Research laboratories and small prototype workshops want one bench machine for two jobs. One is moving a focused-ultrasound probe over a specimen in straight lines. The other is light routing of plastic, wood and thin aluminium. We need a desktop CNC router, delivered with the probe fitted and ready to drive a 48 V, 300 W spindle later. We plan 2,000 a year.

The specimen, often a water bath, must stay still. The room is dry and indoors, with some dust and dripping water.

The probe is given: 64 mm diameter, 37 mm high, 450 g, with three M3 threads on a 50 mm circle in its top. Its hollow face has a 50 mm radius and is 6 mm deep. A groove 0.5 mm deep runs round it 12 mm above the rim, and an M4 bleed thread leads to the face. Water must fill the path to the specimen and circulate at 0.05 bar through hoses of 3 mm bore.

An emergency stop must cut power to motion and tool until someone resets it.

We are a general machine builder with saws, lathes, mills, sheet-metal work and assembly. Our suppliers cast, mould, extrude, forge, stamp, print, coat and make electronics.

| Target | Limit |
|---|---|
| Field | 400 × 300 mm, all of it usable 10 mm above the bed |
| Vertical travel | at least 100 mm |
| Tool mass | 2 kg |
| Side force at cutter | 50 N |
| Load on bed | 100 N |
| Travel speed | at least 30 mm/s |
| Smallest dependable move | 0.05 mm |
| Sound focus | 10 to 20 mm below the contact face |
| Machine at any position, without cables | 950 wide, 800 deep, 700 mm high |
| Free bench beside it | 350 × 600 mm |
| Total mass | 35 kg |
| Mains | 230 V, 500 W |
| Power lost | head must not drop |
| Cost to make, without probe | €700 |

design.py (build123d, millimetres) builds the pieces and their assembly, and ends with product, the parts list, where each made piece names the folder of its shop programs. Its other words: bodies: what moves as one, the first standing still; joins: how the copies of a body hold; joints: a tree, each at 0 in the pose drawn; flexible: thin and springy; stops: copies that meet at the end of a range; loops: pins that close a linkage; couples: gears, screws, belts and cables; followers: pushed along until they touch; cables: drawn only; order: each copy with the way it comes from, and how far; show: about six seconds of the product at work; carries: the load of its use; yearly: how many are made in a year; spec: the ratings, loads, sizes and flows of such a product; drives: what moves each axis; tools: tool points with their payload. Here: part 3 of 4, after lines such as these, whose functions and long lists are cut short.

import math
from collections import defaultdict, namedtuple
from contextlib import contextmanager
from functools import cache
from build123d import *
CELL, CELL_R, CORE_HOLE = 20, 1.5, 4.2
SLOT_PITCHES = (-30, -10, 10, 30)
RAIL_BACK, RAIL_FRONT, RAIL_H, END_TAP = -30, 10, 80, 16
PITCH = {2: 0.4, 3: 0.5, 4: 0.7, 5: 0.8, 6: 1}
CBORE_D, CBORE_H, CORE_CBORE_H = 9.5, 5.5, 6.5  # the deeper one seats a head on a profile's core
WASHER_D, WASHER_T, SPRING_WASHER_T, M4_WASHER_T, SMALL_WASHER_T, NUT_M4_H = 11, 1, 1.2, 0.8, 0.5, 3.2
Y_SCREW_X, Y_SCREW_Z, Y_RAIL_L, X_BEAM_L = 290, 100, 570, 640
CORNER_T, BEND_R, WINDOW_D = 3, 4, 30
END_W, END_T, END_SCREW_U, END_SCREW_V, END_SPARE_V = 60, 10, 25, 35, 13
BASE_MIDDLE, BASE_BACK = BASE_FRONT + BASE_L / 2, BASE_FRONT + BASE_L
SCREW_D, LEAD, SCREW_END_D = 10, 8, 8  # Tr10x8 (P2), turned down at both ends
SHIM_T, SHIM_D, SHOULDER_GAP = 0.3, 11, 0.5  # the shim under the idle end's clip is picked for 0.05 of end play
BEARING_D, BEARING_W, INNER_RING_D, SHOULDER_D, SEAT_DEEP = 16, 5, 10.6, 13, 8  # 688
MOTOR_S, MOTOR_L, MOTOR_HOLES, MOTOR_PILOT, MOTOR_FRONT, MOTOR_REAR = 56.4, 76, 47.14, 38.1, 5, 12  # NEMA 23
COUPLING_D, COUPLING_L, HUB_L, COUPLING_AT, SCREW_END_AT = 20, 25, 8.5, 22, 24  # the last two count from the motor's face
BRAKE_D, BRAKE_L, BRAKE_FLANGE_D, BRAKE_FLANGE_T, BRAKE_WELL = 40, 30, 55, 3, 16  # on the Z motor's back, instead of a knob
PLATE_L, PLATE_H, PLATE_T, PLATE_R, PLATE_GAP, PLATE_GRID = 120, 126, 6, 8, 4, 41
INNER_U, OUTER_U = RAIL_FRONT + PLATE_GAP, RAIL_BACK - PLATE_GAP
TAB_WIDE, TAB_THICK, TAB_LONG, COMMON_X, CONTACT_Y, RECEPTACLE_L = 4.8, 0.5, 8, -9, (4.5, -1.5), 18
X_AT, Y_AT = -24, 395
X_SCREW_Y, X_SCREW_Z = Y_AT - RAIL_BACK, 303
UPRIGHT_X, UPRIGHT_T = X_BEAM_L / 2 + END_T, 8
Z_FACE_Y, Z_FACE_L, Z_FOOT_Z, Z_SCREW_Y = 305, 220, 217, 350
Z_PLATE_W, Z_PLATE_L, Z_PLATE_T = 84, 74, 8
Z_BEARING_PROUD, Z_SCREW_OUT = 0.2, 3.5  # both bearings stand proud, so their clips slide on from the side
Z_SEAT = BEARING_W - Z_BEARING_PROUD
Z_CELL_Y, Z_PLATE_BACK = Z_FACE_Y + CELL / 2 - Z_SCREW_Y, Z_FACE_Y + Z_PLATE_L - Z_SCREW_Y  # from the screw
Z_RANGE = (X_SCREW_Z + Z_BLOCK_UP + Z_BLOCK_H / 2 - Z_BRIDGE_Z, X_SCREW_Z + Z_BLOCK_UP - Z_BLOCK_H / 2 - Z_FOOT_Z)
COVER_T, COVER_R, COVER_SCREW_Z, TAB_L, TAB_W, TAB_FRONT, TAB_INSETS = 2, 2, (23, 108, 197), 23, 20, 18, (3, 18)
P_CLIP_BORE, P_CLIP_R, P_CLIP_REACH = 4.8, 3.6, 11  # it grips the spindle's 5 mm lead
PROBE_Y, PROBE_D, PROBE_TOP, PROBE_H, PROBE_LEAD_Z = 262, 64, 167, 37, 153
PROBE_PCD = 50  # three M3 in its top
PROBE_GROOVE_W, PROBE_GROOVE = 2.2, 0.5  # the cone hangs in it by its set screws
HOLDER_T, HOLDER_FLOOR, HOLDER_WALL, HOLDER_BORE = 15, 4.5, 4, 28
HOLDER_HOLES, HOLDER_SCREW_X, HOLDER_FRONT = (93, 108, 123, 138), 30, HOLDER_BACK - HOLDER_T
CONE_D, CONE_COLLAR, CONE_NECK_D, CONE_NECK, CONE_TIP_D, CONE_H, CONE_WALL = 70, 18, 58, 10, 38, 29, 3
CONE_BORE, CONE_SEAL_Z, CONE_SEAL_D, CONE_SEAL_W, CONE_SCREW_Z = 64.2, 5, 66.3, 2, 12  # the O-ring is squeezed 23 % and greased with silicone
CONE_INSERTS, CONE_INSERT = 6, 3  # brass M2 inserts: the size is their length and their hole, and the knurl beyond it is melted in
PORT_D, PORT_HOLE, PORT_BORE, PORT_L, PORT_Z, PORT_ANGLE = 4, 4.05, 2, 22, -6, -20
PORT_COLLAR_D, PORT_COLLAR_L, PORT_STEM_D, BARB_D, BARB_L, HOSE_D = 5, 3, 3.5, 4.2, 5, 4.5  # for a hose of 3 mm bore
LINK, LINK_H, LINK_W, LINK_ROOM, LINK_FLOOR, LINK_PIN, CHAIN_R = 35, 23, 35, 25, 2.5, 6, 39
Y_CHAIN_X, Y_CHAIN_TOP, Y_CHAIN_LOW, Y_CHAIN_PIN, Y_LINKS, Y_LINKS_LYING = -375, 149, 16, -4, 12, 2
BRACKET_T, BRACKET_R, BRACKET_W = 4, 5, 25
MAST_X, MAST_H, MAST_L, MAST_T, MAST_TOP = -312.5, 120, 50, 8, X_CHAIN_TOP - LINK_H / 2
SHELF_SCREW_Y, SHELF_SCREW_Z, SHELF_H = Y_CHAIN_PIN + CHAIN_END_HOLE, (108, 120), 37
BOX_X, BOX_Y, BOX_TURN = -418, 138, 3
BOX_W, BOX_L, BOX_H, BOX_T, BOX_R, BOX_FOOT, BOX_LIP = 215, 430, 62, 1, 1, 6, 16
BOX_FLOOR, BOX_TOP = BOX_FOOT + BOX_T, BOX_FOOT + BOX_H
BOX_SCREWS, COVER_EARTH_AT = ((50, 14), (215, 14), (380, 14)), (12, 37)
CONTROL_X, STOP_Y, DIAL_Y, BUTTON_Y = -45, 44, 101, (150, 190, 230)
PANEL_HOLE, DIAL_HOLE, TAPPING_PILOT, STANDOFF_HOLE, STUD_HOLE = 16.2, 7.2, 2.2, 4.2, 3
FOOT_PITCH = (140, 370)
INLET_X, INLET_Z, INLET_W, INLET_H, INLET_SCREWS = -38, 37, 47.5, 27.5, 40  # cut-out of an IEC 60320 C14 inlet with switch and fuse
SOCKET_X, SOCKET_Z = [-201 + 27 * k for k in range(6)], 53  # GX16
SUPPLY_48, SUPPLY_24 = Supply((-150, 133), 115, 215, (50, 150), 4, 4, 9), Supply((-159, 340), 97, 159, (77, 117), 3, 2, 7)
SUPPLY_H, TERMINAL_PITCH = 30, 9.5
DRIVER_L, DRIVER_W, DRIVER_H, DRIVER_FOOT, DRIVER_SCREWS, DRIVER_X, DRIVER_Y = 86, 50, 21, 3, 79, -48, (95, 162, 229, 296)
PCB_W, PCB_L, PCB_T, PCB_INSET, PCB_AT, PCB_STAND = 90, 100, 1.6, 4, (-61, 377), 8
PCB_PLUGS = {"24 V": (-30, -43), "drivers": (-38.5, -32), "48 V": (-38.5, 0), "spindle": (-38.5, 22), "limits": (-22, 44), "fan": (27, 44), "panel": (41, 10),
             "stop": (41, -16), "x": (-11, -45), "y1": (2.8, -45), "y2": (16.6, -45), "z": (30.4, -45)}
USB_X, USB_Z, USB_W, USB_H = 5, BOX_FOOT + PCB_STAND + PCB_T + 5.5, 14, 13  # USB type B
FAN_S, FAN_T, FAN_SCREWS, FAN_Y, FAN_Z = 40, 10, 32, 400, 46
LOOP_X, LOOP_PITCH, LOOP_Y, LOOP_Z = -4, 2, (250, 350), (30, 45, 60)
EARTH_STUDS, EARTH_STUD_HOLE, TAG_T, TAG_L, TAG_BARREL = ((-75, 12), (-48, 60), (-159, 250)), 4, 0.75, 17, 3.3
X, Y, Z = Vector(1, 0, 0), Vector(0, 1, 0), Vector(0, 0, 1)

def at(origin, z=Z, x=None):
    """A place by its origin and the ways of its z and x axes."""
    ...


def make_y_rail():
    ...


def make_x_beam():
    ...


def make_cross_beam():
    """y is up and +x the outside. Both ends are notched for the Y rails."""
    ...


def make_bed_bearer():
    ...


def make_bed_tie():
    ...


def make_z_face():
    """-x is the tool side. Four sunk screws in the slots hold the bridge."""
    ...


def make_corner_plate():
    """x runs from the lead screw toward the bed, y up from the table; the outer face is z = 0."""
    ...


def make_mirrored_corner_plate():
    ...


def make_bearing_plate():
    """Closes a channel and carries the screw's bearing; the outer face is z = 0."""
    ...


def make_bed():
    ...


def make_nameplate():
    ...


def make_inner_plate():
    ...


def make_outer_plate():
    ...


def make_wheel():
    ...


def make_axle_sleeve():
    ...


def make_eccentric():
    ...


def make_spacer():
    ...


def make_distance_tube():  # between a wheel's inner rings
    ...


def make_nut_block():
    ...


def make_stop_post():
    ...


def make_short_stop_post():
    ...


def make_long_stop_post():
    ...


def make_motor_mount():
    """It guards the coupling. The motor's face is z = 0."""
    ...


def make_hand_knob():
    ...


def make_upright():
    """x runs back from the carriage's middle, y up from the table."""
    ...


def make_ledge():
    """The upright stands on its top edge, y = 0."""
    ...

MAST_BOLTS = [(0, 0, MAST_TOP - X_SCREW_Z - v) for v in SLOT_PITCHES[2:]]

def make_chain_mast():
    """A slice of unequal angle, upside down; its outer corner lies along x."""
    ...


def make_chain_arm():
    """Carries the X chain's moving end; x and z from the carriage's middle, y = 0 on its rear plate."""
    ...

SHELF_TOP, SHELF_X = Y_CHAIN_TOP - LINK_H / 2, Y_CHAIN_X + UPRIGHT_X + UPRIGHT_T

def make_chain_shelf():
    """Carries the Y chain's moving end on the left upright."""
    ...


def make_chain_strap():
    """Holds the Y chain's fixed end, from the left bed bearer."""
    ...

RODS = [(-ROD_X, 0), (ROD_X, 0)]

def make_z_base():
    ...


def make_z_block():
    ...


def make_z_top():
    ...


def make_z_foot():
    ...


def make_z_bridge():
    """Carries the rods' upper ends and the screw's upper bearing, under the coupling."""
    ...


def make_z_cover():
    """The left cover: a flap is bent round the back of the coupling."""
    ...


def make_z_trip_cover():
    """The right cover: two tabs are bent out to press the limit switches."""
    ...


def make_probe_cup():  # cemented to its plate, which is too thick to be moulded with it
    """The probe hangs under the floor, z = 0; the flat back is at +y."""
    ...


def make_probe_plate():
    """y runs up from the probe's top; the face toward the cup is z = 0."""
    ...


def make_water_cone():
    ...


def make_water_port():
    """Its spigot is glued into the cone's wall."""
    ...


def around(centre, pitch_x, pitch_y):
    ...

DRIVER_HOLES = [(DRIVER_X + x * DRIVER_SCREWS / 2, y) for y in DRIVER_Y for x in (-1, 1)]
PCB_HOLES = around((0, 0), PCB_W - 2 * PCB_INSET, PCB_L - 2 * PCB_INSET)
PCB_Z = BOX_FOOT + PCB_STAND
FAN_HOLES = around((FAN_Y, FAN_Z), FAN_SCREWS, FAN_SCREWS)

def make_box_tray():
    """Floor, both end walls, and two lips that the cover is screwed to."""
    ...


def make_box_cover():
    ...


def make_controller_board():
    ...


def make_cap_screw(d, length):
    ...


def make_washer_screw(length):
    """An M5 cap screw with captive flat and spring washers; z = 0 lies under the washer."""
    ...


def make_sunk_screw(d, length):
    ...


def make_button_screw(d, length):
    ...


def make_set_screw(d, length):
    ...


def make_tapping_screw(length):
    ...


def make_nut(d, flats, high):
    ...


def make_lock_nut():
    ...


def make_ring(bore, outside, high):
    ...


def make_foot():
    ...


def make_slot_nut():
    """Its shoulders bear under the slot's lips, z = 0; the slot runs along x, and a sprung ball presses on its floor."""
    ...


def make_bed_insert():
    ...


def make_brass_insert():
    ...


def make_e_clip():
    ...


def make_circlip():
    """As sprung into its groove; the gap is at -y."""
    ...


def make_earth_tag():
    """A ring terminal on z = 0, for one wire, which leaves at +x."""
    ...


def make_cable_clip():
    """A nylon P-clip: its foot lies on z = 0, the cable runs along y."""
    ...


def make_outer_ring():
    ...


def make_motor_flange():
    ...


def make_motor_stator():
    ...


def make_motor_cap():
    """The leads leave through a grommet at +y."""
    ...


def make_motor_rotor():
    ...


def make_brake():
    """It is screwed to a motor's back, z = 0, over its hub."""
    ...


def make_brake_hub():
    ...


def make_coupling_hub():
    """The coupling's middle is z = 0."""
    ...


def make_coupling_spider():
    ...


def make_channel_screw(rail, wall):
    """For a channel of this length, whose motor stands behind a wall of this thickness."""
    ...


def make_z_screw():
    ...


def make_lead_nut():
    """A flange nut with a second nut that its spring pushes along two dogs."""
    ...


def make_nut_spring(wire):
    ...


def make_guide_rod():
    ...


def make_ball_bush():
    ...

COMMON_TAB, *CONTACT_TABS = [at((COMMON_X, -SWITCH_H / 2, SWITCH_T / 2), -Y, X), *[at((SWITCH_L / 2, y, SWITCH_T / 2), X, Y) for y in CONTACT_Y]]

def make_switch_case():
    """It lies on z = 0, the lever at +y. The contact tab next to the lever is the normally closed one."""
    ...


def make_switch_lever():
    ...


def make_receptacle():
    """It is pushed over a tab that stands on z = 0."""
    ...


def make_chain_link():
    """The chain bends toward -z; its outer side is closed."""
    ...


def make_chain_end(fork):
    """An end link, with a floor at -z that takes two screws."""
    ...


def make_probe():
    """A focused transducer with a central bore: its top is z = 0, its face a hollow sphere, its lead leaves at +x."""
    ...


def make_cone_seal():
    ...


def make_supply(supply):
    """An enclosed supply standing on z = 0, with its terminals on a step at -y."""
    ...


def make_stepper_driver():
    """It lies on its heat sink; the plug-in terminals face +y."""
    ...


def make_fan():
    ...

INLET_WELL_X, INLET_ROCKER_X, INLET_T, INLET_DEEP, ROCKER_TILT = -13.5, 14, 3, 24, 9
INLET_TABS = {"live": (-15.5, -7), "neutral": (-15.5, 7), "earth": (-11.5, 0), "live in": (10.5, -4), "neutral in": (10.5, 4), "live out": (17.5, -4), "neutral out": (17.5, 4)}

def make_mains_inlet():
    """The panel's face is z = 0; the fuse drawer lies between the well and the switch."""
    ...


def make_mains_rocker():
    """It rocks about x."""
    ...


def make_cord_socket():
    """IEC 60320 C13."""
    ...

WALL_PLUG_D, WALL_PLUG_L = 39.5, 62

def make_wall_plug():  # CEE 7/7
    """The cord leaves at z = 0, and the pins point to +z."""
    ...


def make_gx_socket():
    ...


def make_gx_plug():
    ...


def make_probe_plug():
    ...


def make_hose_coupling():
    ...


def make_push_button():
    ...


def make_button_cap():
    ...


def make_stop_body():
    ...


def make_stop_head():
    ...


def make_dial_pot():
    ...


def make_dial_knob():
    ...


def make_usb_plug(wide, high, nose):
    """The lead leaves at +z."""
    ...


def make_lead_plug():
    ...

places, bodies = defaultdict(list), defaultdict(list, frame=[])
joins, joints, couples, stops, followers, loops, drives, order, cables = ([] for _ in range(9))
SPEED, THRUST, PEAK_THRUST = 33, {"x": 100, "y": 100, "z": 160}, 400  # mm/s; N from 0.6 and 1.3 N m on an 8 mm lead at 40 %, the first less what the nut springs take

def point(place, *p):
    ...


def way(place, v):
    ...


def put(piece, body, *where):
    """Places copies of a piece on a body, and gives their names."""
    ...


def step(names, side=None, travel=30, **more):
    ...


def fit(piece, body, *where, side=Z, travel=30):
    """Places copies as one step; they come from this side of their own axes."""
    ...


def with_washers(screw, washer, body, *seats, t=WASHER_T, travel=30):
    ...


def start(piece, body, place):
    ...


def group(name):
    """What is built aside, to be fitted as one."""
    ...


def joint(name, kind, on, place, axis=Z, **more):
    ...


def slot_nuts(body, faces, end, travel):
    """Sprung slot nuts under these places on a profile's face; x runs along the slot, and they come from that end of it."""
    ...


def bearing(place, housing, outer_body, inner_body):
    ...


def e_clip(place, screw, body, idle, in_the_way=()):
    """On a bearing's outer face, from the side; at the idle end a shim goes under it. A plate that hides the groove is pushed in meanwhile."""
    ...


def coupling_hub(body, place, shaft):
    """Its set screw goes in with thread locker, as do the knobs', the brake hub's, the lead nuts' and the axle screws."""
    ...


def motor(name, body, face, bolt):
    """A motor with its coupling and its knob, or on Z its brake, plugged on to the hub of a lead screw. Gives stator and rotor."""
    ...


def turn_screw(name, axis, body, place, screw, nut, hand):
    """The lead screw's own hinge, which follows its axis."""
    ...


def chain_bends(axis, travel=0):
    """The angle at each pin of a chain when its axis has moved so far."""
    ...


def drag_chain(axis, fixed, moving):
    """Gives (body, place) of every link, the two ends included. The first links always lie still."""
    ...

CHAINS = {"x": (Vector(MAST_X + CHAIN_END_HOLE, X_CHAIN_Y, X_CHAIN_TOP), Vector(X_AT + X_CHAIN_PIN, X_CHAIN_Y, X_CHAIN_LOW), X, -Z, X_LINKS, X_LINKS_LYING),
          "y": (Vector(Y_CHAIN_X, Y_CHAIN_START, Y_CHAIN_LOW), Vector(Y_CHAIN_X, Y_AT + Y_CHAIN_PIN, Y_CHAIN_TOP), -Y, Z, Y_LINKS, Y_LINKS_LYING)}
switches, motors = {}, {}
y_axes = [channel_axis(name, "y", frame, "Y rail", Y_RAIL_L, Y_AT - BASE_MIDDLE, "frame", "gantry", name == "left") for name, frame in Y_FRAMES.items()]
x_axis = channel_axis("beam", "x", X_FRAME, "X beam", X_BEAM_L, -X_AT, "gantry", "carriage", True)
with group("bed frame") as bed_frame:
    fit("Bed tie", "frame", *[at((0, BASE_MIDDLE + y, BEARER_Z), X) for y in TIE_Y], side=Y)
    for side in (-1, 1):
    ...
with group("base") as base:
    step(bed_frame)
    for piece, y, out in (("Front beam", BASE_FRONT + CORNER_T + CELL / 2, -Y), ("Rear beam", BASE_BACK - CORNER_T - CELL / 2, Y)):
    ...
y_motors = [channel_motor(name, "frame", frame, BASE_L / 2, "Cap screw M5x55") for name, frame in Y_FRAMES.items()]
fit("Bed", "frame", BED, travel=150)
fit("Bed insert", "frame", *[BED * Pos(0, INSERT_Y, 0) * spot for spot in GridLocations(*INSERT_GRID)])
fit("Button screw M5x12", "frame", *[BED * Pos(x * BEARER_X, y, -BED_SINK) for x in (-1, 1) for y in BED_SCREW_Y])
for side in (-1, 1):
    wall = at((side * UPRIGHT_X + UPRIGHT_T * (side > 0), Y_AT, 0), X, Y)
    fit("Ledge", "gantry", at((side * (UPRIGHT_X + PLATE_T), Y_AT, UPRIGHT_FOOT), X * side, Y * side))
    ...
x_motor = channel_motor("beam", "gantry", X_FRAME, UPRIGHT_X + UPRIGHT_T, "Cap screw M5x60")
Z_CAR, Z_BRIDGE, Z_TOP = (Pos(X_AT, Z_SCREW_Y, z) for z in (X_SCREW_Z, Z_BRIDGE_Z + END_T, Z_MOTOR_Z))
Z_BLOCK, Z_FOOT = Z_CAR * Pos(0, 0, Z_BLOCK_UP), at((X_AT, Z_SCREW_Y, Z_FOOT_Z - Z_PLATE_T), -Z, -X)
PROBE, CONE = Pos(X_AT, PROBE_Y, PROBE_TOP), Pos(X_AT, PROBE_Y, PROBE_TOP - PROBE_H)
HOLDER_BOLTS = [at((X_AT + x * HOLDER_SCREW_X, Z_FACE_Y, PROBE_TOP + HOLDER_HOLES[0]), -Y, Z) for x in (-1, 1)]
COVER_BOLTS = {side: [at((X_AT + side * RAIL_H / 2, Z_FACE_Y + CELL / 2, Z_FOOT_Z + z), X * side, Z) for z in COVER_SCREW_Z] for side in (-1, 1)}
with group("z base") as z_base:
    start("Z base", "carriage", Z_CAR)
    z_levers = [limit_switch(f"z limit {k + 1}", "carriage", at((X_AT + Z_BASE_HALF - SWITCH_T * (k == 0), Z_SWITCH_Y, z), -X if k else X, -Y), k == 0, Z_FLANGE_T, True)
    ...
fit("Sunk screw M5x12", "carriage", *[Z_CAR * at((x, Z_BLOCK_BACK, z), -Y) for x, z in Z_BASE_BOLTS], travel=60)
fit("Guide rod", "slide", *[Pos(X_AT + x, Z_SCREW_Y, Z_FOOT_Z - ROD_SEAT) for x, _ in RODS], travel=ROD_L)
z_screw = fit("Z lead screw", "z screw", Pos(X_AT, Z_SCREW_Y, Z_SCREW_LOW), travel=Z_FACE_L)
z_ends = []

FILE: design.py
for piece, end in (("Z bridge", Z_BRIDGE), ("Z foot", Z_FOOT)):
    with group(piece) as unit:
        z_ends.append(start(piece, "slide", end))
        bearing(end * Pos(0, 0, -Z_SEAT), z_ends[-1], "slide", "z screw")
    step(unit, way(end, Z), 30)
    fit("Sunk screw M5x20", "slide", *[end * Pos(x, y, 0) for x, y in RODS])
    e_clip(end * Pos(0, 0, Z_BEARING_PROUD), z_screw, "z screw", end is Z_FOOT)
with group("z face") as z_face:
    start("Z face", "slide", at((X_AT, Z_FACE_Y + CELL / 2, Z_FOOT_Z + Z_FACE_L / 2), Z, Y))
    slot_nuts("slide", HOLDER_BOLTS, -1, 60)
    for pair in zip(*COVER_BOLTS.values()):
        slot_nuts("slide", pair, 1, Z_FACE_L)
step(z_face, -Y, 30)
fit("Cap screw M4x25", "slide", *[Z_BRIDGE * at((x, Z_CELL_Y - CELL / 2 + CORE_CBORE_H, -END_T / 2), -Y) for x in SLOT_PITCHES], travel=40)
fit("Cap screw M5x16", "slide", *[Z_FOOT * Pos(x, Z_CELL_Y, -CBORE_H) for x in SLOT_PITCHES])
Z_MOTOR = Z_TOP * Rot(0, 180, 0)
coupling_hub("z screw", Z_MOTOR * Pos(0, 0, COUPLING_AT), SCREW_END_D / 2)
fit("Z top", "slide", Z_TOP)
fit("Cap screw M5x16", "slide", *[Z_TOP * Pos(x, Z_CELL_Y, -CBORE_H) for x in SLOT_PITCHES])
z_motor = motor("z", "slide", Z_MOTOR, "Cap screw M5x12")
turn_screw("z", "z", "slide", Z_CAR, z_screw, z_nut, 1)
fit("Z cover", "slide", Pos(X_AT - Z_PLATE_W / 2, Z_FACE_Y, Z_FOOT_Z), side=-X, travel=90)
CLIPS = [bolt * Pos(0, 0, COVER_T) * Rot(0, 0, 90) for bolt in COVER_BOLTS[-1][2:]]
fit("Cable clip", "slide", *CLIPS)
fit("Button screw M5x8", "slide", *[clip * Pos(0, 0, 1.5) for clip in CLIPS])
with_washers("Button screw M5x8", "Washer M5", "slide", *[bolt * Pos(0, 0, COVER_T) for bolt in COVER_BOLTS[-1][:2]])
trip_cover = fit("Z trip cover", "slide", Pos(X_AT + RAIL_H / 2, Z_FACE_Y, Z_FOOT_Z), side=-Y, travel=80)
with_washers("Button screw M5x8", "Washer M5", "slide", *[bolt * Pos(0, 0, COVER_T) for bolt in COVER_BOLTS[1]])
stops += [{"joint": "z", "at": limit, "between": z_block + end} for limit, end in zip(Z_RANGE, z_ends)]
followers += [{"joint": f"z limit {k + 1}", "between": lever + trip_cover, "toward": -1} for k, lever in enumerate(z_levers)]
# Y has two motors on one step signal; its drive names the left one and carries the thrust of both
drives += [{"joint": axis, "by": by, "rated": n * THRUST[axis], "peak": n * PEAK_THRUST, "speed": SPEED, "brake": axis == "z"}
           for axis, by, n in (("y", y_motors[0], len(y_motors)), ("x", x_motor, 1), ("z", z_motor, 1))]

# Probe. The cone is filled through its ports with the bleed screw open, until water stands at the screw
PORTS = [CONE * spot * at((0, 0, PORT_Z), X) for spot in PolarLocations(CONE_NECK_D / 2 - CONE_WALL, 2, PORT_ANGLE)]
CONE_SCREWS = [CONE * spot * at((0, 0, CONE_SCREW_Z), X) for spot in PolarLocations(CONE_BORE / 2 + CONE_INSERT, CONE_INSERTS, PORT_ANGLE)]
with group("cone") as cone_unit:
    cone = start("Water cone", "slide", CONE)
    for seat in CONE_SCREWS:
        joins.append([*fit("Insert M2", "slide", seat, travel=6), *cone, "press"])  # heat-set
    fit("Cone seal", "slide", CONE * Pos(0, 0, CONE_SEAL_Z))
    for port in PORTS:
        joins.append([*fit("Water port", "slide", port), *cone, "glue"])
    joins.append([*fit("Membrane", "slide", CONE * at((0, 0, -CONE_H), -Z)), *cone, "glue"])
with group("probe") as probe_unit:
    joins.append([*start("Probe cup", "slide", PROBE), *fit("Probe plate", "slide", PROBE * at((0, HOLDER_FRONT, 0), -Y), side=-Z), "glue"])
    fit("Probe", "slide", PROBE, side=-Z)
    with_washers("Cap screw M3x10", "Washer M3", "slide", *[PROBE * spot * Pos(0, 0, HOLDER_FLOOR) for spot in PolarLocations(PROBE_PCD / 2, 3, -90)], t=SMALL_WASHER_T)
    step(cone_unit, -Z, 30)
    for seat in CONE_SCREWS:  # run in finger-tight: they hold by standing in the probe's groove
        fit("Set screw M2x3", "slide", seat * Pos(0, 0, (PROBE_D - CONE_BORE) / 2 - PROBE_GROOVE), travel=6)
    with_washers("Bleed screw", "Sealing washer", "slide", PROBE, t=M4_WASHER_T)
step(probe_unit, -Y, 40)
with_washers("Cap screw M5x20", "Washer M5", "slide", *[bolt * Pos(0, 0, HOLDER_T) for bolt in HOLDER_BOLTS])

# Drag chains
MAST = Pos(MAST_X, Y_AT - MAST_T, MAST_TOP) * Rot(0, 180, 0)
fit("Chain mast", "gantry", MAST, side=-Y, travel=60)
with_washers("Cap screw M5x14", "Washer M5", "gantry", *[MAST * at(spot, -Y) for spot in MAST_BOLTS])
ARM = Pos(X_AT, X_SCREW_Y + INNER_U + PLATE_T, X_SCREW_Z)
fit("Chain arm", "carriage", ARM, side=Y, travel=60)
fit("Button screw M4x10", "carriage", *[ARM * at((x, BRACKET_T, PLATE_GRID), Y) for x in (0, PLATE_GRID)])
SHELF = Pos(-UPRIGHT_X - UPRIGHT_T, Y_AT + SHELF_SCREW_Y, SHELF_TOP)
fit("Chain shelf", "gantry", SHELF, side=-X)
fit("Button screw M4x10", "gantry", *[SHELF * at((-BRACKET_T, 0, z - SHELF_TOP), -X) for z in SHELF_SCREW_Z])
x_chain, y_chain = drag_chain("x", "gantry", "carriage"), drag_chain("y", "frame", "gantry")

# Control box
BOX = Pos(BOX_X, BOX_Y, 0) * Rot(0, 0, BOX_TURN)
INLET, PCB = BOX * at((INLET_X, 0, INLET_Z), -Y), BOX * Pos(*PCB_AT, PCB_Z)
SOCKETS = [BOX * at((x, BOX_L, SOCKET_Z), Y) for x in SOCKET_X]
STOP, DIAL, *BUTTONS = (BOX * Pos(CONTROL_X, y, BOX_TOP) for y in (STOP_Y, DIAL_Y, *BUTTON_Y))
ROCKER, INLET_BOLTS = INLET * Pos(INLET_ROCKER_X, 0, INLET_T - 1), [INLET * Pos(0, y * INLET_SCREWS / 2, 0) for y in (-1, 1)]
DRIVERS = [BOX * Pos(DRIVER_X, y, BOX_FLOOR) for y in DRIVER_Y]
FAN, UNDER_PANEL = BOX * at((-BOX_T, FAN_Y, FAN_Z), -X), at((0, 0, -BOX_T), -Z)


def earth_tags(seat, *angles):
    """Ring terminals between toothed washers, on bare metal. Gives their mouths."""
    tags = [seat * Pos(0, 0, SMALL_WASHER_T + k * TAG_T) * Rot(0, 0, angle) for k, angle in enumerate(angles)]
    fit("Toothed washer", "frame", BOX * seat, travel=15)
    for tag in tags:
        fit("Earth tag", "frame", BOX * tag, travel=15)
    with_washers("Nut M4", "Toothed washer", "frame", BOX * tags[-1] * Pos(0, 0, TAG_T), t=SMALL_WASHER_T)
    return [tuple(point(tag, TAG_L, 0, TAG_BARREL / 2)) for tag in tags]


with group("box cover") as box_cover:
    start("Box cover", "frame", BOX)
    COVER_EARTH = at((-BOX_T, *COVER_EARTH_AT), -X)
    fit("Button screw M4x12", "frame", BOX * COVER_EARTH * UNDER_PANEL)
    COVER_TAG, = earth_tags(COVER_EARTH, 0)
    fit("Nut M4", "frame", BOX * COVER_EARTH * Pos(0, 0, 2 * SMALL_WASHER_T + TAG_T + NUT_M4_H))  # a second nut locks the first
    stop_button = put("Stop button body", "frame", STOP) + put("Stop button head", "stop", STOP)
    step(stop_button, Z, 40)
    for name, button in zip(("start", "hold", "reset"), BUTTONS):  # each is held out by the spring inside it
        joint(name, "slide", "frame", button, range=[-1.5, 0], holds_by=step(put("Push button", "frame", button) + put("Push button cap", name, button), Z, 40))
    fit("Panel nut", "frame", *[control * UNDER_PANEL for control in (STOP, *BUTTONS)], travel=40)
    dial = put("Speed pot", "frame", DIAL) + put("Speed pot shaft", "dial", DIAL * Pos(0, 0, -4))
    step(dial, -Z, 25)
    fit("Pot nut", "frame", DIAL)
    joins.append([*fit("Speed knob", "dial", DIAL), dial[1], "press"])  # pushed on to the shaft's knurl
    fit("Fan", "frame", FAN)
    fit("Tapping screw 2.9x9.5", "frame", *[BOX * at((0, y, z), X) for y, z in FAN_HOLES])
with group("box") as box:
    tray = start("Box tray", "frame", BOX)
    joins += [[post, *tray, "press"] for post in fit("Standoff", "frame", *[PCB * Pos(x, y, -PCB_STAND) for x, y in PCB_HOLES], side=-Z)]
    joins += [[stud, *tray, "press"] for stud in fit("Stud M3x10", "frame", *[BOX * Pos(x, y, BOX_FOOT) for x, y in DRIVER_HOLES], side=-Z)]
    joins += [[stud, *tray, "press"] for stud in fit("Stud M4x12", "frame", *[BOX * Pos(x, y, BOX_FOOT) for x, y in EARTH_STUDS], side=-Z)]
    joins += [[foot, *tray, "glue"] for foot in fit("Box foot", "frame", *[BOX * Pos(x, y, BOX_FOOT) for x, y in around((-BOX_W / 2, BOX_L / 2), *FOOT_PITCH)], side=-Z)]
    mains_switch = step(put("Mains inlet", "frame", INLET) + put("Mains rocker", "mains", ROCKER * Rot(-ROCKER_TILT, 0, 0)), way(INLET, Z), 40)
    fit("Sunk screw M3x10", "frame", *[bolt * Pos(0, 0, INLET_T) for bolt in INLET_BOLTS])
    fit("Lock nut M3", "frame", *[bolt * UNDER_PANEL for bolt in INLET_BOLTS], travel=40)
    (INLET_TAG,), (SPINDLE_TAG, STRAP_TAG), (MOTOR_TAG, ZERO_TAG) = (earth_tags(Pos(x, y, BOX_FLOOR), *angles) for (x, y), angles in zip(EARTH_STUDS, ((90,), (180, 0), (0, 180))))
    for piece, supply in (("Spindle supply", SUPPLY_48), ("Motor supply", SUPPLY_24)):  # a longer screw could touch live parts
        fit(piece, "frame", BOX * Pos(*supply.at, BOX_FLOOR), travel=60)
        fit(f"Button screw M{supply.thread}x{BOX_T + supply.screw_in}", "frame", *[BOX * Pos(x, y, BOX_FLOOR) * UNDER_PANEL for x, y in around(supply.at, *supply.pitches)])
    fit("Stepper driver", "frame", *DRIVERS, travel=60)
    fit("Lock nut M3", "frame", *[BOX * Pos(x, y, BOX_FLOOR + DRIVER_FOOT) for x, y in DRIVER_HOLES])
    fit("Controller board", "frame", PCB, travel=60)
    fit("Button screw M3x6", "frame", *[PCB * Pos(x, y, PCB_T) for x, y in PCB_HOLES])
    fit("Cable socket", "frame", *SOCKETS)
    fit("Panel nut", "frame", *[socket * UNDER_PANEL for socket in SOCKETS], travel=20)
    step(box_cover, Z, 70)
    for x, out in ((0, X), (-BOX_W, -X)):
        fit("Tapping screw 2.9x6.5", "frame", *[BOX * at((x, y, z), out) for y, z in BOX_SCREWS])
    fit("Cable plug", "frame", *SOCKETS)
    CORD = INLET * Pos(INLET_WELL_X, 0, INLET_T) * Rot(0, 0, 90)
    joins.append([*fit("Cord socket", "frame", CORD), "Mains inlet-1", "press"])  # plugged in, and held by its contacts
step(box, -X, 50)
joint("mains", "hinge", "frame", ROCKER, X, range=[0, 2 * ROCKER_TILT], holds_by=mains_switch)
joint("stop", "slide", "frame", STOP, range=[-3, 0], holds_by=stop_button)
joint("dial", "hinge", "frame", DIAL, range=[-135, 135], holds_by=dial)


# ---------------------------------------------------------------- cables

def cable(d, finish, *points):
    """A cable through (body, point) or (body, point, direction); where none is given, it runs on smoothly."""
    spots, through = [Vector(p[1]) for p in points], []
    for k, (body, _, *given) in enumerate(points):
        legs = [(b - a).normalized() for a, b in zip(spots[max(k - 1, 0):k + 1], spots[max(k, 1):k + 2])]
        through.append([body, spots[k], (Vector(given[0]) if given else sum(legs[1:], legs[0])).normalized()])
    cables.append({"d": d, "finish": finish, "through": through})


def on(body, *points):
    return [(body, p) for p in points]


def end_of(body, place, p, direction):
    return body, point(place, *p), way(place, direction)

def along_chain(path, side, up):
    """A lane through every link of a chain. Lanes are counted along the links' pins."""
    first, *links, last = path
    ends = [end_of(*first, (0, side * way(first[1], Y).dot(way(links[0][1], Y)), 0), X), end_of(*last, (0, side * way(last[1], Y).dot(way(links[0][1], Y)), 0), X)]
    return [ends[0], *[end_of(body, place, (LINK / 2, side, up), X) for body, place in links], ends[1]]


def from_socket(k, depth, lane_x):
    """Out of a plug behind the box, down to the table, and round in a loop of this depth."""
    mouth = point(SOCKETS[k], 0, 0, 36)
    return [("frame", mouth, way(SOCKETS[k], Z)), ("frame", (mouth.X + 14, BASE_BACK + depth - 36, 30)), ("frame", ((mouth.X + lane_x) / 2 + 10, BASE_BACK + depth, 4), X)]


def spare_turn(x, y, r, d):
    """Down to the table behind the base, once round to the left, and on under itself: slack for the gantry's stroke"""
    return [("frame", (x, y, 30), Y - Z * 0.6), ("frame", (x - r, y + r, d / 2), -X), ("frame", (x - 2 * r, y, d / 2), -Y), ("frame", (x - r, y - r, d / 2), X), ("frame", (x, y, d / 2), Y)]


def up_to_gantry(k, side, up=0, rise=0):
    lane = along_chain(y_chain, side, up)
    x = lane[0][1].X
    return [*from_socket(k, 205 - 10 * k, x), ("frame", (x, 600, 4 + rise), -Y), ("frame", (x, 400, 4 + rise), -Y), *lane]


def loom(dx, dy):
    """Up the left upright, in front of the X motor."""
    return [*on("gantry", (-358 + dx, 425 + dy, 222), (-356 + dx, 390 + dy, 262)), ("gantry", (-356 + dx, 387 + dy, X_SCREW_Z), Z),
            *on("gantry", (-357 + dx, 392 + dy, 375), (-350 + dx, 406 + dy, 421))]


def up_to_carriage(k, side, dx, dy, x_side, up=0, rise=0):
    """Through the Y chain, up the loom, and through the X chain."""
    lane = up_to_gantry(k, side, up, rise)
    x = lane[-1][1].X
    return [*lane, ("gantry", (x, Y_AT + 35, Y_CHAIN_TOP), Y), ("gantry", ((x - 357) / 2, 458 + dy, 180), Z), *loom(dx, dy), *along_chain(x_chain, x_side, 0)]


def spiral_wrap(body, route, r, pitch):
    middle = Edge.make_spline([Vector(p[1]) for p in route])
    quarters, through = 4 * round(middle.length / pitch), []
    for k in range(quarters + 1):
        ahead = middle % (k / quarters)
        out = (X - ahead * ahead.X).normalized().rotate(Axis((0, 0, 0), ahead), 90 * k)
        through.append((body, middle @ (k / quarters) + out * r, ahead.cross(out) * math.tau * r + ahead * pitch))
    cable(2, "#8d9096 plastic", *through)


def limit_lead(axis, body, open_side, *route):
    """Two cores to the closed contacts of an axis' two switches, and a link between their commons; all on push-on receptacles."""
    mouths = []
    for case, place in (switches[f"{axis} limit {k}"] for k in (1, 2)):
        tabs = place * COMMON_TAB, place * CONTACT_TABS[0]
        joins.extend([*step(put("Receptacle", body, tab), path=[way(tab, Z * TAB_LONG), open_side * 40]), *case, "press"] for tab in tabs)
        mouths.append([tab * Pos(0, 0, RECEPTACLE_L) for tab in tabs])
    (first, _), (second, _) = mouths
    cable(2.5, RUBBER, *route)
    cable(1.6, BLACK_WIRE, end_of(body, first, (0, 0, 0), Z), end_of(body, second, (0, 0, 0), -Z))
    for common, closed in mouths:
        inward = way(common, Z)
        cable(1.6, BLACK_WIRE, route[-1], (body, point(closed, 0, 0, 7) + inward * 7, -inward), end_of(body, closed, (0, 0, 0), -Z))


def to_motor(body, name):
    return end_of(body, motors[name], (0, MOTOR_S / 2 + 3, MOTOR_REAR / 2 - MOTOR_L), -Y)


def wire(d, colour, *corners):
    """A wire in the box: straight runs between bends of three and a half diameters' radius."""
    spots = [point(BOX, *p) for p in corners]
    legs = [(b - a).normalized() for a, b in zip(spots, spots[1:])]
    through = [("frame", spots[0], legs[0])]
    for spot, a, b in zip(spots[1:], legs, legs[1:]):
        reach = 3.5 * d * math.tan(math.radians(a.get_angle(b)) / 2)
        through += [("frame", p, v) for p, v in ((spot - a * reach, a), (spot + b * reach, b)) if (p - through[-1][1]).length > 0.5]
    cable(d, colour + " plastic", *through, ("frame", spots[-1], legs[-1]))


def arch(d, colour, a, b, high, *via):
    """A wire that rises from one terminal and comes down on another."""
    wire(d, colour, a, (*a[:2], high), *[(*p, high) for p in via], (*b[:2], high), b)


def terminals(supply):
    """L, N, earth, then those of -V and of +V."""
    return [(supply.at[0] + TERMINAL_PITCH * (supply.terminals // 2 - k), supply.at[1] + 8 - supply.long / 2, BOX_FLOOR + 16) for k in range(supply.terminals)]


def driver_terminal(k, x):
    return DRIVER_X + x, DRIVER_Y[k] + DRIVER_W / 2 - 3, BOX_FLOOR + 14


def board_plug(name):
    return PCB_AT[0] + PCB_PLUGS[name][0], PCB_AT[1] + PCB_PLUGS[name][1], PCB_Z + PCB_T


def service_loop(lane, plug):
    """The corners of an S along the box's right wall: 200 of slack, so the cover can lie beside the tray while it is wired."""
    x, (front, back) = LOOP_X - LOOP_PITCH * lane, LOOP_Y
    low, middle, high = LOOP_Z
    return [(x, back, low), (x, back, middle), (x, front, middle), (x, front, high), (x, plug[1] - 12, high), (*plug[:2], high), plug]


# Supply rails
#   Mains 230 V, 4 A at most: wall plug, cord, inlet with switch and T5A fuse, both supplies. No mains wire goes to the cover or the board.
#     The inlet's earth has a stud to itself. Two more studs in the tray earth the cover, both supplies and the 0 V rail, one wire to a tag.
#   24 V, 6.5 A, motor supply: to the board; from there through relay K1 to four drivers (3.2 A a phase, set to 2.8) and the Z brake (0.35 A), and to the fan.
#   48 V, 7.3 A, spindle supply: through relay K2 and the board's MOSFET to socket 4 and the spindle lead (300 W, unplugged here).
#   5 V, 0.2 A, the board's step-down converter or USB: controller, step and direction signals, the driver chip for enable and gate, limit switches, buttons, speed knob.
#   The board's plugs differ in series or number of ways; only the four drivers' signal plugs are alike, and they have one pin-out.
# Loads
#   Right Y motor: driver 1, socket 1, cable on the table.       Left Y motor: driver 2, socket 2, cable on the table.
#   Z motor: driver 3, socket 3, both chains, lead plug.          X motor: driver 4, socket 6, Y chain, lead plug.
#     The Z brake's two cores start at driver 3's supply terminals and share the Z motor's cable as far as its lead plug.
#     Lead plugs and receptacles pass through the links, so finished leads are threaded from the box's end.
#   Limit switches, two closed contacts in series for each axis, so a broken wire halts it: board inputs D9, D10, D12, socket 5;
#     Y through the Y chain, X and Z through both.
#   Stop button, on the board's five-way stop plug: its first contact carries the coils of K1 and K2 (24 V, 35 mA), its second aborts the job.
#     The relays hold themselves in, so after a stop or a power cut drivers and spindle stay dead until reset is pressed.
#   Buttons and speed knob: the board's panel plug; the knob sets the spindle's pulse width. There are no encoders.
#   G-code comes from a computer by the USB lead that lies over the box; a TVS array guards the board's socket.
#   The probe's own lead and hoses go to its generator and pump, which are no part of the machine.
RUBBER, GREY, BLACK_WIRE = "black rubber", "dark grey plastic", "black plastic"
for k, name in enumerate(("right", "left")):
    _, grommet, _ = to_motor("frame", name)
    cable(5, RUBBER, *from_socket(k, 215 - 12 * k, -330), ("frame", (grommet.X - 60, grommet.Y + 45 - 12 * k, 3), X - Y * 0.4), ("frame", grommet + Vector(-8, 6, -42)), to_motor("frame", name))
LEAD_PLUG, Z_PLUG = at((-386, 432, 194), (-0.87, 0, 0.5), Y), at((X_AT + 54, 390, 440), Z, -Y)
step(put("Lead plug", "gantry", LEAD_PLUG), -X, 30)
step(put("Lead plug", "carriage", Z_PLUG), Z, 30)
cable(5, RUBBER, *up_to_gantry(5, -9), ("gantry", (-384, 440, Y_CHAIN_TOP), Y), ("gantry", (-372, 466, 160)), ("gantry", (-355, 452, 176)), end_of("gantry", LEAD_PLUG, (0, 0, -12), Z))
cable(5, GREY, end_of("gantry", LEAD_PLUG, (0, 0, 12), Z), *on("gantry", (-422, 428, 218), (-440, 425, 248)), to_motor("gantry", "beam"))
cable(5, GREY, *up_to_carriage(2, 9, 3, 2, -3), *on("carriage", (X_AT + 78, 412, 378), (X_AT + 62, 395, 402)), end_of("carriage", Z_PLUG, (0, 0, -12), Z))
# The leads of the Z motor, its brake and the spindle bow out behind the slide, with slack for its stroke
cable(5, GREY, end_of("carriage", Z_PLUG, (0, 0, 12), Z), *on("slide", (X_AT + 50, 416, 492), (X_AT + 30, 456, 510), (X_AT + 2, 448, 518)), to_motor("slide", "z"))
cable(2, GREY, end_of("carriage", Z_PLUG, (0, 3.9, 12), Z), *on("slide", (X_AT + 58, 418, 498), (X_AT + 38, 460, 526), (X_AT + 8, 450, 538)),
      end_of("slide", motors["z"], (0, BRAKE_D / 2, -MOTOR_L - 18), -Y))
SPLIT = Vector(X_AT - 61, 322, 288)
cable(5, GREY, *up_to_carriage(3, 3, -3, 2, -9), *on("carriage", (X_AT + 72, 406, 378), (X_AT + 34, 404, 394), (X_AT - 16, 440, 400), (X_AT - 58, 408, 408)), ("slide", (X_AT - 58, 374, 436)),
      ("slide", (X_AT - 54, 354, 442), -Y), end_of("slide", CLIPS[0], (P_CLIP_REACH, 0, P_CLIP_R), Y), ("slide", (X_AT - 61, 324, 360)), ("slide", SPLIT, -Z))
for finish, bend, tip, tag in (("red plastic", (-48, 289, 262), (-26, 284, 244), (-15, 284, 237)), ("black plastic", (-53, 315, 262), (-46, 312, 240), (-47, 312, 214))):
    cable(2, finish, ("slide", SPLIT, -Z), *on("slide", Vector(bend) + X * X_AT, Vector(tip) + X * X_AT))
    cable(5, "blue plastic", *on("slide", Vector(tip) + X * X_AT, Vector(tag) + X * X_AT))
limit_lead("y", "gantry", X, *up_to_gantry(4, -3, -3), ("gantry", (-376, 440, 147), Y), *on("gantry", (-352, 470, 165), (-300, 466, 178), (-266, 425, 174), (-260, 400, 150)),
           ("gantry", (-261, Y_AT, 112), -Z))
limit_lead("x", "carriage", Y, *up_to_carriage(4, -3, 0, -3, 9, 0, 2.5), *on("carriage", (X_AT + 80, 432, 378), (X_AT + 55, 456, 375), (X_AT + 12, 457, 362)),
           ("carriage", (X_AT, 456, 338), -Z))
limit_lead("z", "carriage", -Y, *up_to_carriage(4, -3, 0, 6, 3, 3, 5), *on("carriage", (X_AT + 84, 418, 384), (X_AT + 78, 385, 388), (X_AT + 78, 350, 358), (X_AT + 77, 334, 335)),
           ("carriage", (X_AT + 66, 326, 329), -X))
spiral_wrap("gantry", loom(0, 1.5), 6.8, 10)

PROBE_PLUG, WALL_PLUG = at((20, 660, 7), -X), at((-100, 590, WALL_PLUG_D / 2), Y)
step(put("Probe plug", "frame", PROBE_PLUG) + put("Wall plug", "frame", WALL_PLUG), Z, 30)
# The probe's lead bows forward far enough to follow the head to the left stop
cable(6, "grey plastic", end_of("slide", PROBE, (PROBE_D / 2 + 12, 0, PROBE_LEAD_Z - PROBE_TOP), X), ("slide", (80, 245, 165)),
      *on("gantry", (150, 160, 196), (206, 150, 240), (260, 234, 278), (294, 330, 302), (294, 374, 328), (276, 402, 350), (266, 432, 348), (260, 475, 330)),
      ("frame", (240, 545, 130)), *spare_turn(250, 595, 35, 6), *on("frame", (215, 655, 4), (110, 664, 4)), end_of("frame", PROBE_PLUG, (0, 0, 0), Z))
HOSE_TURNS = ((170, 580, 45), (60, 588, 58))
HOSE_ENDS = [at((x, 630, 5), Y) for x, _, _ in HOSE_TURNS]
step(put("Hose coupling", "frame", *HOSE_ENDS), Z, 30)
for port, turn, end, route in zip(PORTS, HOSE_TURNS, HOSE_ENDS, ([(110, 225, 116), (190, 290, 112), (186, 480, 112), (183, 528, 107)], [(-104, 300, 140), (-80, 350, 152), (16, 485, 118), (40, 528, 107)])):
    cable(HOSE_D, "#e6e2b4 plastic", end_of("slide", port, (0, 0, PORT_L), Z), ("slide", route[0]), *on("frame", *route[1:]), *spare_turn(*turn, HOSE_D), end_of("frame", end, (0, 0, 0), Z))
cable(7, RUBBER, end_of("frame", CORD, (0, 0, 42), Z), *on("frame", (-452, 64, 20), (-412, 54, 4), (-350, 62, 4), (-270, 110, 4), (-130, 330, 4), (-102, 525, 5)), end_of("frame", WALL_PLUG, (0, 0, 0), Z))
USB_PLUG, HOST_PLUG = BOX * at((PCB_AT[0] + USB_X, BOX_L, USB_Z), Y), at((-622, 5, 4), Y + X * 0.3, X - Y * 0.3)
step(put("USB B plug", "frame", USB_PLUG), way(USB_PLUG, Z), 20)
step(put("USB A plug", "frame", HOST_PLUG), Z, 20)
OVER_BOX = [(-493, 461), (-497, 375), (-532, 328), (-553, 262), (-567, 180), (-571, 130)]
cable(4, RUBBER, end_of("frame", USB_PLUG, (0, 0, -1), Z), end_of("frame", USB_PLUG, (0, 0, 30), Z), ("frame", (-494, 630, 48), Z), ("frame", (-486, 585, 76), -Y), *on("frame", *[(x, y, BOX_TOP + 2.5) for x, y in OVER_BOX]),
      *on("frame", (-582, 88, 52), (-600, 64, 16)), end_of("frame", HOST_PLUG, (0, 0, 30), -Z))

# In the box
SPINDLE_PSU, MOTOR_PSU = terminals(SUPPLY_48), terminals(SUPPLY_24)
TAB = {name: (INLET_X + u, INLET_DEEP + 5, INLET_Z + v) for name, (u, v) in INLET_TABS.items()}  # in insulated flag receptacles
for core, colour in (("live", "brown"), ("neutral", "blue")):
    wire(2, colour, TAB[core], TAB[f"{core} in"])
wire(2, "brown", TAB["live out"], (*TAB["live out"][:2], 20), (-86, 33, 20), (-86, 33, 46), (*SPINDLE_PSU[0][:2], 46), SPINDLE_PSU[0])
arch(2, "blue", TAB["neutral out"], SPINDLE_PSU[1], 53)
for k, colour in enumerate(("brown", "blue")):
    arch(2, colour, SPINDLE_PSU[k], MOTOR_PSU[k], 44)
wire(2, "green", TAB["earth"], (-62, *TAB["earth"][1:]), (INLET_TAG[0], 44, INLET_Z), (INLET_TAG[0], 44, INLET_TAG[2]), INLET_TAG)
for tag, reach, terminal, high in ((SPINDLE_TAG, -18, SPINDLE_PSU[2], 58), (MOTOR_TAG, 8, MOTOR_PSU[2], 39), (ZERO_TAG, -8, MOTOR_PSU[4], 39)):
    wire(2, "green", tag, (tag[0] + reach, *tag[1:]), (tag[0] + reach, tag[1], high), (*terminal[:2], high), terminal)
wire(2, "green", STRAP_TAG, (-18, *STRAP_TAG[1:]), (-18, STRAP_TAG[1], 56), (-18, 170, 56), (COVER_TAG[0], 170, COVER_TAG[2]), COVER_TAG)  # with 220 of slack
arch(3.5, "red", MOTOR_PSU[-1], board_plug("24 V"), 48)
arch(3.5, "red", board_plug("drivers"), driver_terminal(3, -26), 42)
for k in range(3):
    arch(3.5, "red", driver_terminal(k + 1, -26), driver_terminal(k, -26), 42)
arch(4, "orange", SPINDLE_PSU[-3], board_plug("48 V"), 56, (-150, 240))
for k, name in enumerate(("y2", "y1", "z", "x")):
    lane, socket = -110 + 6 * k, SOCKET_X[(0, 1, 2, 5)[k]]
    wire(4, "black", driver_terminal(k, -14), (*driver_terminal(k, -14)[:2], 62), (lane, DRIVER_Y[k] + 50, 62), (lane, 350 + 4 * k, 62), (socket, 392, SOCKET_Z), (socket, BOX_L - 14, SOCKET_Z))
    arch(2.5, "grey", driver_terminal(k, 30 - 4 * k), board_plug(name), 35 + 3 * k)
for k, name in ((3, "spindle"), (4, "limits")):
    spot = board_plug(name)
    wire(3, "black", spot, (*spot[:2], 42), (SOCKET_X[k] + 12, 385, 47), (SOCKET_X[k], 398, SOCKET_Z), (SOCKET_X[k], BOX_L - 14, SOCKET_Z))
for k, (y, deep) in enumerate(((STOP_Y, 32), (DIAL_Y, 10), *[(y, 28) for y in BUTTON_Y])):
    wire(1.6, "white", (CONTROL_X, y, BOX_TOP - deep), (CONTROL_X, y, LOOP_Z[0]), (LOOP_X - LOOP_PITCH * k, y + 8, LOOP_Z[0]), *service_loop(k, board_plug("panel" if k else "stop")))
for k, colour in enumerate(("red", "black")):
    spot, x = Vector(board_plug("fan")) + X * (2.5 * k - 1.25), -26 - LOOP_PITCH * k
    wire(1.6, colour, (-BOX_T - FAN_T, FAN_Y + 12, 62 - 2 * k), (x, FAN_Y + 12, 62 - 2 * k), (x, 300, 62 - 2 * k), (spot.X, 300, 48), (spot.X, spot.Y, 48), spot)


def show_job():
    here, moves = Vector(0, 0, 0), []
    for there in map(Vector, [(0, 0, 40), (-130, -160, 40), (-130, -160, -20), (130, -160, -20), (130, -120, -20), (-130, -120, -20), (-130, -80, -20), (130, -80, -20), (130, -80, 30), (0, 0, 30), (0, 0, 0)]):
        count = max(math.ceil(max(abs(there.X - here.X), abs(there.Y - here.Y)) / 12), 1)
        for k in range(1, count + 1):
            move = dict(zip("xyz", here + (there - here) * (k / count)))
            for axis, (*_, links, lying) in CHAINS.items():
                bends = zip(chain_bends(axis, round(move[axis], 6)), chain_bends(axis))
                move |= {f"{axis} link {n + 1}": round(now - drawn, 3) for n, (now, drawn) in enumerate(bends) if lying < n < links - 2}
            moves.append({"move": move, "seconds": round((there - here).length / count / 190, 3), "steady": True})
        here = there
    return moves


def copies(piece, shape):
    return [place * shape for place in places[piece]]


if __name__ == "__main__":
    assembly = Compound(children=[
        *copies("Y rail", make_y_rail()),  # Y rail
        *copies("X beam", make_x_beam()),  # X beam
        *copies("Bed bearer", make_bed_bearer()),  # Bed bearer
        *copies("Bed tie", make_bed_tie()),  # Bed tie
        *copies("Nut block", make_nut_block()),  # Nut block
        *copies("Motor mount", make_motor_mount()),  # Motor mount
        *copies("Chain mast", make_chain_mast()),  # Chain mast
        *copies("Z base", make_z_base()),  # Z base
        *copies("Z block", make_z_block()),  # Z block
        *copies("Front beam", make_cross_beam()),  # Front beam
        *copies("Rear beam", make_cross_beam()),  # Rear beam
        *copies("Z face", make_z_face()),  # Z face
        *copies("Corner plate", make_corner_plate()),  # Corner plate
        *copies("Mirrored corner plate", make_mirrored_corner_plate()),  # Mirrored corner plate
        *copies("Upright", make_upright()),  # Upright
        *copies("Bearing plate", make_bearing_plate()),  # Bearing plate
        *copies("Inner plate", make_inner_plate()),  # Inner plate
        *copies("Outer plate", make_outer_plate()),  # Outer plate
        *copies("Ledge", make_ledge()),  # Ledge
        *copies("Stop post", make_stop_post()),  # Stop post
        *copies("Short stop post", make_short_stop_post()),  # Short stop post
        *copies("Long stop post", make_long_stop_post()),  # Long stop post
        *copies("Hand knob", make_hand_knob()),  # Hand knob
        *copies("Eccentric", make_eccentric()),  # Eccentric
        *copies("Axle sleeve", make_axle_sleeve()),  # Axle sleeve
        *copies("Z top", make_z_top()),  # Z top
        *copies("Z bridge", make_z_bridge()),  # Z bridge
        *copies("Z foot", make_z_foot()),  # Z foot
        *copies("Wheel spacer", make_spacer()),  # Wheel spacer
        *copies("Distance tube", make_distance_tube()),  # Distance tube
        *copies("Wheel", make_wheel()),  # Wheel
        *copies("Nameplate", make_nameplate()),  # Nameplate
        *copies("Z cover", make_z_cover()),  # Z cover
        *copies("Z trip cover", make_z_trip_cover()),  # Z trip cover
        *copies("Chain arm", make_chain_arm()),  # Chain arm
        *copies("Chain shelf", make_chain_shelf()),  # Chain shelf
        *copies("Chain strap", make_chain_strap()),  # Chain strap
        *copies("Bed", make_bed()),  # Bed
        *copies("Probe cup", make_probe_cup()),  # Probe cup
        *copies("Probe plate", make_probe_plate()),  # Probe plate
        *copies("Water cone", make_water_cone()),  # Water cone
        *copies("Water port", make_water_port()),  # Water port
        *copies("Box tray", make_box_tray()),  # Box tray
        *copies("Box cover", make_box_cover()),  # Box cover
        *copies("Controller board", make_controller_board()),  # Controller board
        *copies("Motor flange", make_motor_flange()),  # Motor flange
        *copies("Motor stator", make_motor_stator()),  # Motor stator
        *copies("Motor cap", make_motor_cap()),  # Motor cap
        *copies("Motor rotor", make_motor_rotor()),  # Motor rotor
        *copies("Brake", make_brake()),  # Brake
        *copies("Brake hub", make_brake_hub()),  # Brake hub
        *copies("Coupling hub", make_coupling_hub()),  # Coupling hub
        *copies("Coupling spider", make_coupling_spider()),  # Coupling spider
        *copies("X lead screw", make_channel_screw(X_BEAM_L, UPRIGHT_T)),  # X lead screw
        *copies("Y lead screw", make_channel_screw(Y_RAIL_L, CORNER_T)),  # Y lead screw
        *copies("Z lead screw", make_z_screw()),  # Z lead screw
        *copies("Lead nut", make_lead_nut()),  # Lead nut
        *copies("Nut spring", make_nut_spring(1.6)),  # Nut spring
        *copies("Z lead nut", make_lead_nut()),  # Z lead nut
        *copies("Z nut spring", make_nut_spring(1.2)),  # Z nut spring
        *copies("Bearing outer ring", make_outer_ring()),  # Bearing outer ring
        *copies("Bearing inner ring", make_ring(SCREW_END_D, INNER_RING_D, BEARING_W)),  # Bearing inner ring
        *copies("Shim", make_ring(SCREW_END_D + 0.1, SHIM_D, SHIM_T)),  # Shim
        *copies("E-clip", make_e_clip()),  # E-clip
        *copies("Guide rod", make_guide_rod()),  # Guide rod
        *copies("Ball bush", make_ball_bush()),  # Ball bush
        *copies("Circlip", make_circlip()),  # Circlip
        *copies("Switch case", make_switch_case()),  # Switch case
        *copies("Switch lever", make_switch_lever()),  # Switch lever
        *copies("Receptacle", make_receptacle()),  # Receptacle
        *copies("X chain fixed end", make_chain_end(False)),  # X chain fixed end
        *copies("X chain link", make_chain_link()),  # X chain link
        *copies("X chain moving end", make_chain_end(True)),  # X chain moving end
        *copies("Y chain fixed end", make_chain_end(False)),  # Y chain fixed end
        *copies("Y chain link", make_chain_link()),  # Y chain link
        *copies("Y chain moving end", make_chain_end(True)),  # Y chain moving end
        *copies("Probe", make_probe()),  # Probe
        *copies("Cone seal", make_cone_seal()),  # Cone seal
        *copies("Bleed screw", make_button_screw(4, 6)),  # Bleed screw
        *copies("Sealing washer", make_ring(4.3, 9, M4_WASHER_T)),  # Sealing washer
        *copies("Membrane", make_ring(0, CONE_TIP_D, 0.3)),  # Membrane
        *copies("Cable clip", make_cable_clip()),  # Cable clip
        *copies("Spindle supply", make_supply(SUPPLY_48)),  # Spindle supply
        *copies("Motor supply", make_supply(SUPPLY_24)),  # Motor supply
        *copies("Stepper driver", make_stepper_driver()),  # Stepper driver
        *copies("Fan", make_fan()),  # Fan
        *copies("Mains inlet", make_mains_inlet()),  # Mains inlet
        *copies("Mains rocker", make_mains_rocker()),  # Mains rocker
        *copies("Cord socket", make_cord_socket()),  # Cord socket
        *copies("Wall plug", make_wall_plug()),  # Wall plug
        *copies("Lead plug", make_lead_plug()),  # Lead plug
        *copies("USB B plug", make_usb_plug(12, 11, 1)),  # USB B plug
        *copies("USB A plug", make_usb_plug(16, 8, 12)),  # USB A plug
        *copies("Probe plug", make_probe_plug()),  # Probe plug
        *copies("Hose coupling", make_hose_coupling()),  # Hose coupling
        *copies("Stop button body", make_stop_body()),  # Stop button body
        *copies("Stop button head", make_stop_head()),  # Stop button head
        *copies("Push button", make_push_button()),  # Push button
        *copies("Push button cap", make_button_cap()),  # Push button cap
        *copies("Speed pot", make_dial_pot()),  # Speed pot
        *copies("Speed pot shaft", make_ring(0, 6, 20)),  # Speed pot shaft
        *copies("Pot nut", make_nut(7, 10, 2)),  # Pot nut
        *copies("Speed knob", make_dial_knob()),  # Speed knob
        *copies("Cable socket", make_gx_socket()),  # Cable socket
        *copies("Cable plug", make_gx_plug()),  # Cable plug
        *copies("Panel nut", make_nut(16, 19, 3)),  # Panel nut
        *copies("Earth tag", make_earth_tag()),  # Earth tag
        *copies("Box foot", make_foot()),  # Box foot
        *copies("Standoff", make_ring(3, STANDOFF_HOLE, PCB_STAND)),  # Standoff
        *copies("Slot nut", make_slot_nut()),  # Slot nut
        *copies("Bed insert", make_bed_insert()),  # Bed insert
        *copies("Nut M4", make_nut(4, 7, NUT_M4_H)),  # Nut M4
        *copies("Lock nut M3", make_lock_nut()),  # Lock nut M3
        *copies("Stud M3x10", make_ring(0, STUD_HOLE, 10)),  # Stud M3x10
        *copies("Stud M4x12", make_ring(0, EARTH_STUD_HOLE, 12)),  # Stud M4x12
        *copies("Insert M2", make_brass_insert()),  # Insert M2
        *copies("Washer M3", make_ring(3.2, 7, SMALL_WASHER_T)),  # Washer M3
        *copies("Washer M4", make_ring(4.3, 9, M4_WASHER_T)),  # Washer M4
        *copies("Washer M5", make_ring(5.3, 10, WASHER_T)),  # Washer M5
        *copies("Toothed washer", make_ring(4.3, 8, SMALL_WASHER_T)),  # Toothed washer
        *copies("Washer screw M5x10", make_washer_screw(10)),  # Washer screw M5x10
        *copies("Washer screw M5x12", make_washer_screw(12)),  # Washer screw M5x12
        *copies("Washer screw M5x14", make_washer_screw(14)),  # Washer screw M5x14
        *copies("Washer screw M5x16", make_washer_screw(16)),  # Washer screw M5x16
        *copies("Washer screw M5x18", make_washer_screw(18)),  # Washer screw M5x18
        *copies("Washer screw M5x35", make_washer_screw(35)),  # Washer screw M5x35
        *copies("Cap screw M3x10", make_cap_screw(3, 10)),  # Cap screw M3x10
        *copies("Cap screw M3x16", make_cap_screw(3, 16)),  # Cap screw M3x16
        *copies("Cap screw M3x20", make_cap_screw(3, 20)),  # Cap screw M3x20
        *copies("Cap screw M3x25", make_cap_screw(3, 25)),  # Cap screw M3x25
        *copies("Cap screw M4x25", make_cap_screw(4, 25)),  # Cap screw M4x25
        *copies("Cap screw M5x10", make_cap_screw(5, 10)),  # Cap screw M5x10
        *copies("Cap screw M5x12", make_cap_screw(5, 12)),  # Cap screw M5x12
        *copies("Cap screw M5x14", make_cap_screw(5, 14)),  # Cap screw M5x14
        *copies("Cap screw M5x16", make_cap_screw(5, 16)),  # Cap screw M5x16
        *copies("Cap screw M5x20", make_cap_screw(5, 20)),  # Cap screw M5x20
        *copies("Cap screw M5x25", make_cap_screw(5, 25)),  # Cap screw M5x25
        *copies("Cap screw M5x55", make_cap_screw(5, 55)),  # Cap screw M5x55
        *copies("Cap screw M5x60", make_cap_screw(5, 60)),  # Cap screw M5x60
        *copies("Sunk screw M3x10", make_sunk_screw(3, 10)),  # Sunk screw M3x10
        *copies("Sunk screw M5x12", make_sunk_screw(5, 12)),  # Sunk screw M5x12
        *copies("Sunk screw M5x16", make_sunk_screw(5, 16)),  # Sunk screw M5x16
        *copies("Sunk screw M5x20", make_sunk_screw(5, 20)),  # Sunk screw M5x20
        *copies("Sunk screw M5x60", make_sunk_screw(5, 60)),  # Sunk screw M5x60
        *copies("Black sunk screw M5x12", make_sunk_screw(5, 12)),  # Black sunk screw M5x12
        *copies("Button screw M3x3", make_button_screw(3, 3)),  # Button screw M3x3
        *copies("Button screw M3x6", make_button_screw(3, 6)),  # Button screw M3x6
        *copies("Button screw M4x5", make_button_screw(4, 5)),  # Button screw M4x5
        *copies("Button screw M4x6", make_button_screw(4, 6)),  # Button screw M4x6
        *copies("Button screw M4x10", make_button_screw(4, 10)),  # Button screw M4x10
        *copies("Button screw M4x12", make_button_screw(4, 12)),  # Button screw M4x12
        *copies("Button screw M5x8", make_button_screw(5, 8)),  # Button screw M5x8
        *copies("Button screw M5x12", make_button_screw(5, 12)),  # Button screw M5x12
        *copies("Set screw M2x3", make_set_screw(2, 3)),  # Set screw M2x3
        *copies("Set screw M4x5", make_set_screw(4, 5)),  # Set screw M4x5
        *copies("Set screw M4x12", make_set_screw(4, 12)),  # Set screw M4x12
        *copies("Tapping screw 2.9x6.5", make_tapping_screw(6.5)),  # Tapping screw 2.9x6.5

        *copies("Tapping screw 2.9x9.5", make_tapping_screw(9.5)),  # Tapping screw 2.9x9.5
    ])


def made(folder, material, finish):
    return {"folder": folder, "material": material, "finish": finish}


def bought(name, material, finish, grams, *threads):
    return {"bought": name, "material": material, "finish": finish, "grams": grams, **({"threads": list(threads)} if threads else {})}


def thread(male, d, start, end, pitch=None):
    start, end = ((0, 0, p) if isinstance(p, (int, float)) else p for p in (start, end))
    return {"male": male, "d": d, "pitch": pitch or PITCH[d], "from": start, "to": end}


def power_supply(rating, supply, grams):
    holes = [thread(False, supply.thread, (x, y, 0), (x, y, supply.screw_in + 1.5)) for x, y in around((0, 0), *supply.pitches)]
    return bought(f"enclosed power supply 230 V to {rating}", "aluminium", SILVER, grams, *holes)


def washer_screw(length):
    return bought(f"socket cap screw M5x{length} with captive flat and spring washers", "steel", "zinc steel", round(2.6 + 0.13 * length, 1), thread(True, 5, 0, WASHER_T + SPRING_WASHER_T - length))


PROFILE, PLATE, SHEET, STEEL = "aluminium 6063-T6", "aluminium 6061-T6", "aluminium 5052-H32", "steel DC01"
SILVER, BLUE, BLACK = "aluminium", "#1763b8 anodised aluminium", "black plastic"
MOTOR = "NEMA 23 stepper motor 56 x 76, two D shafts 8, three M3 in its back, 2.8 A, 1.9 N m"
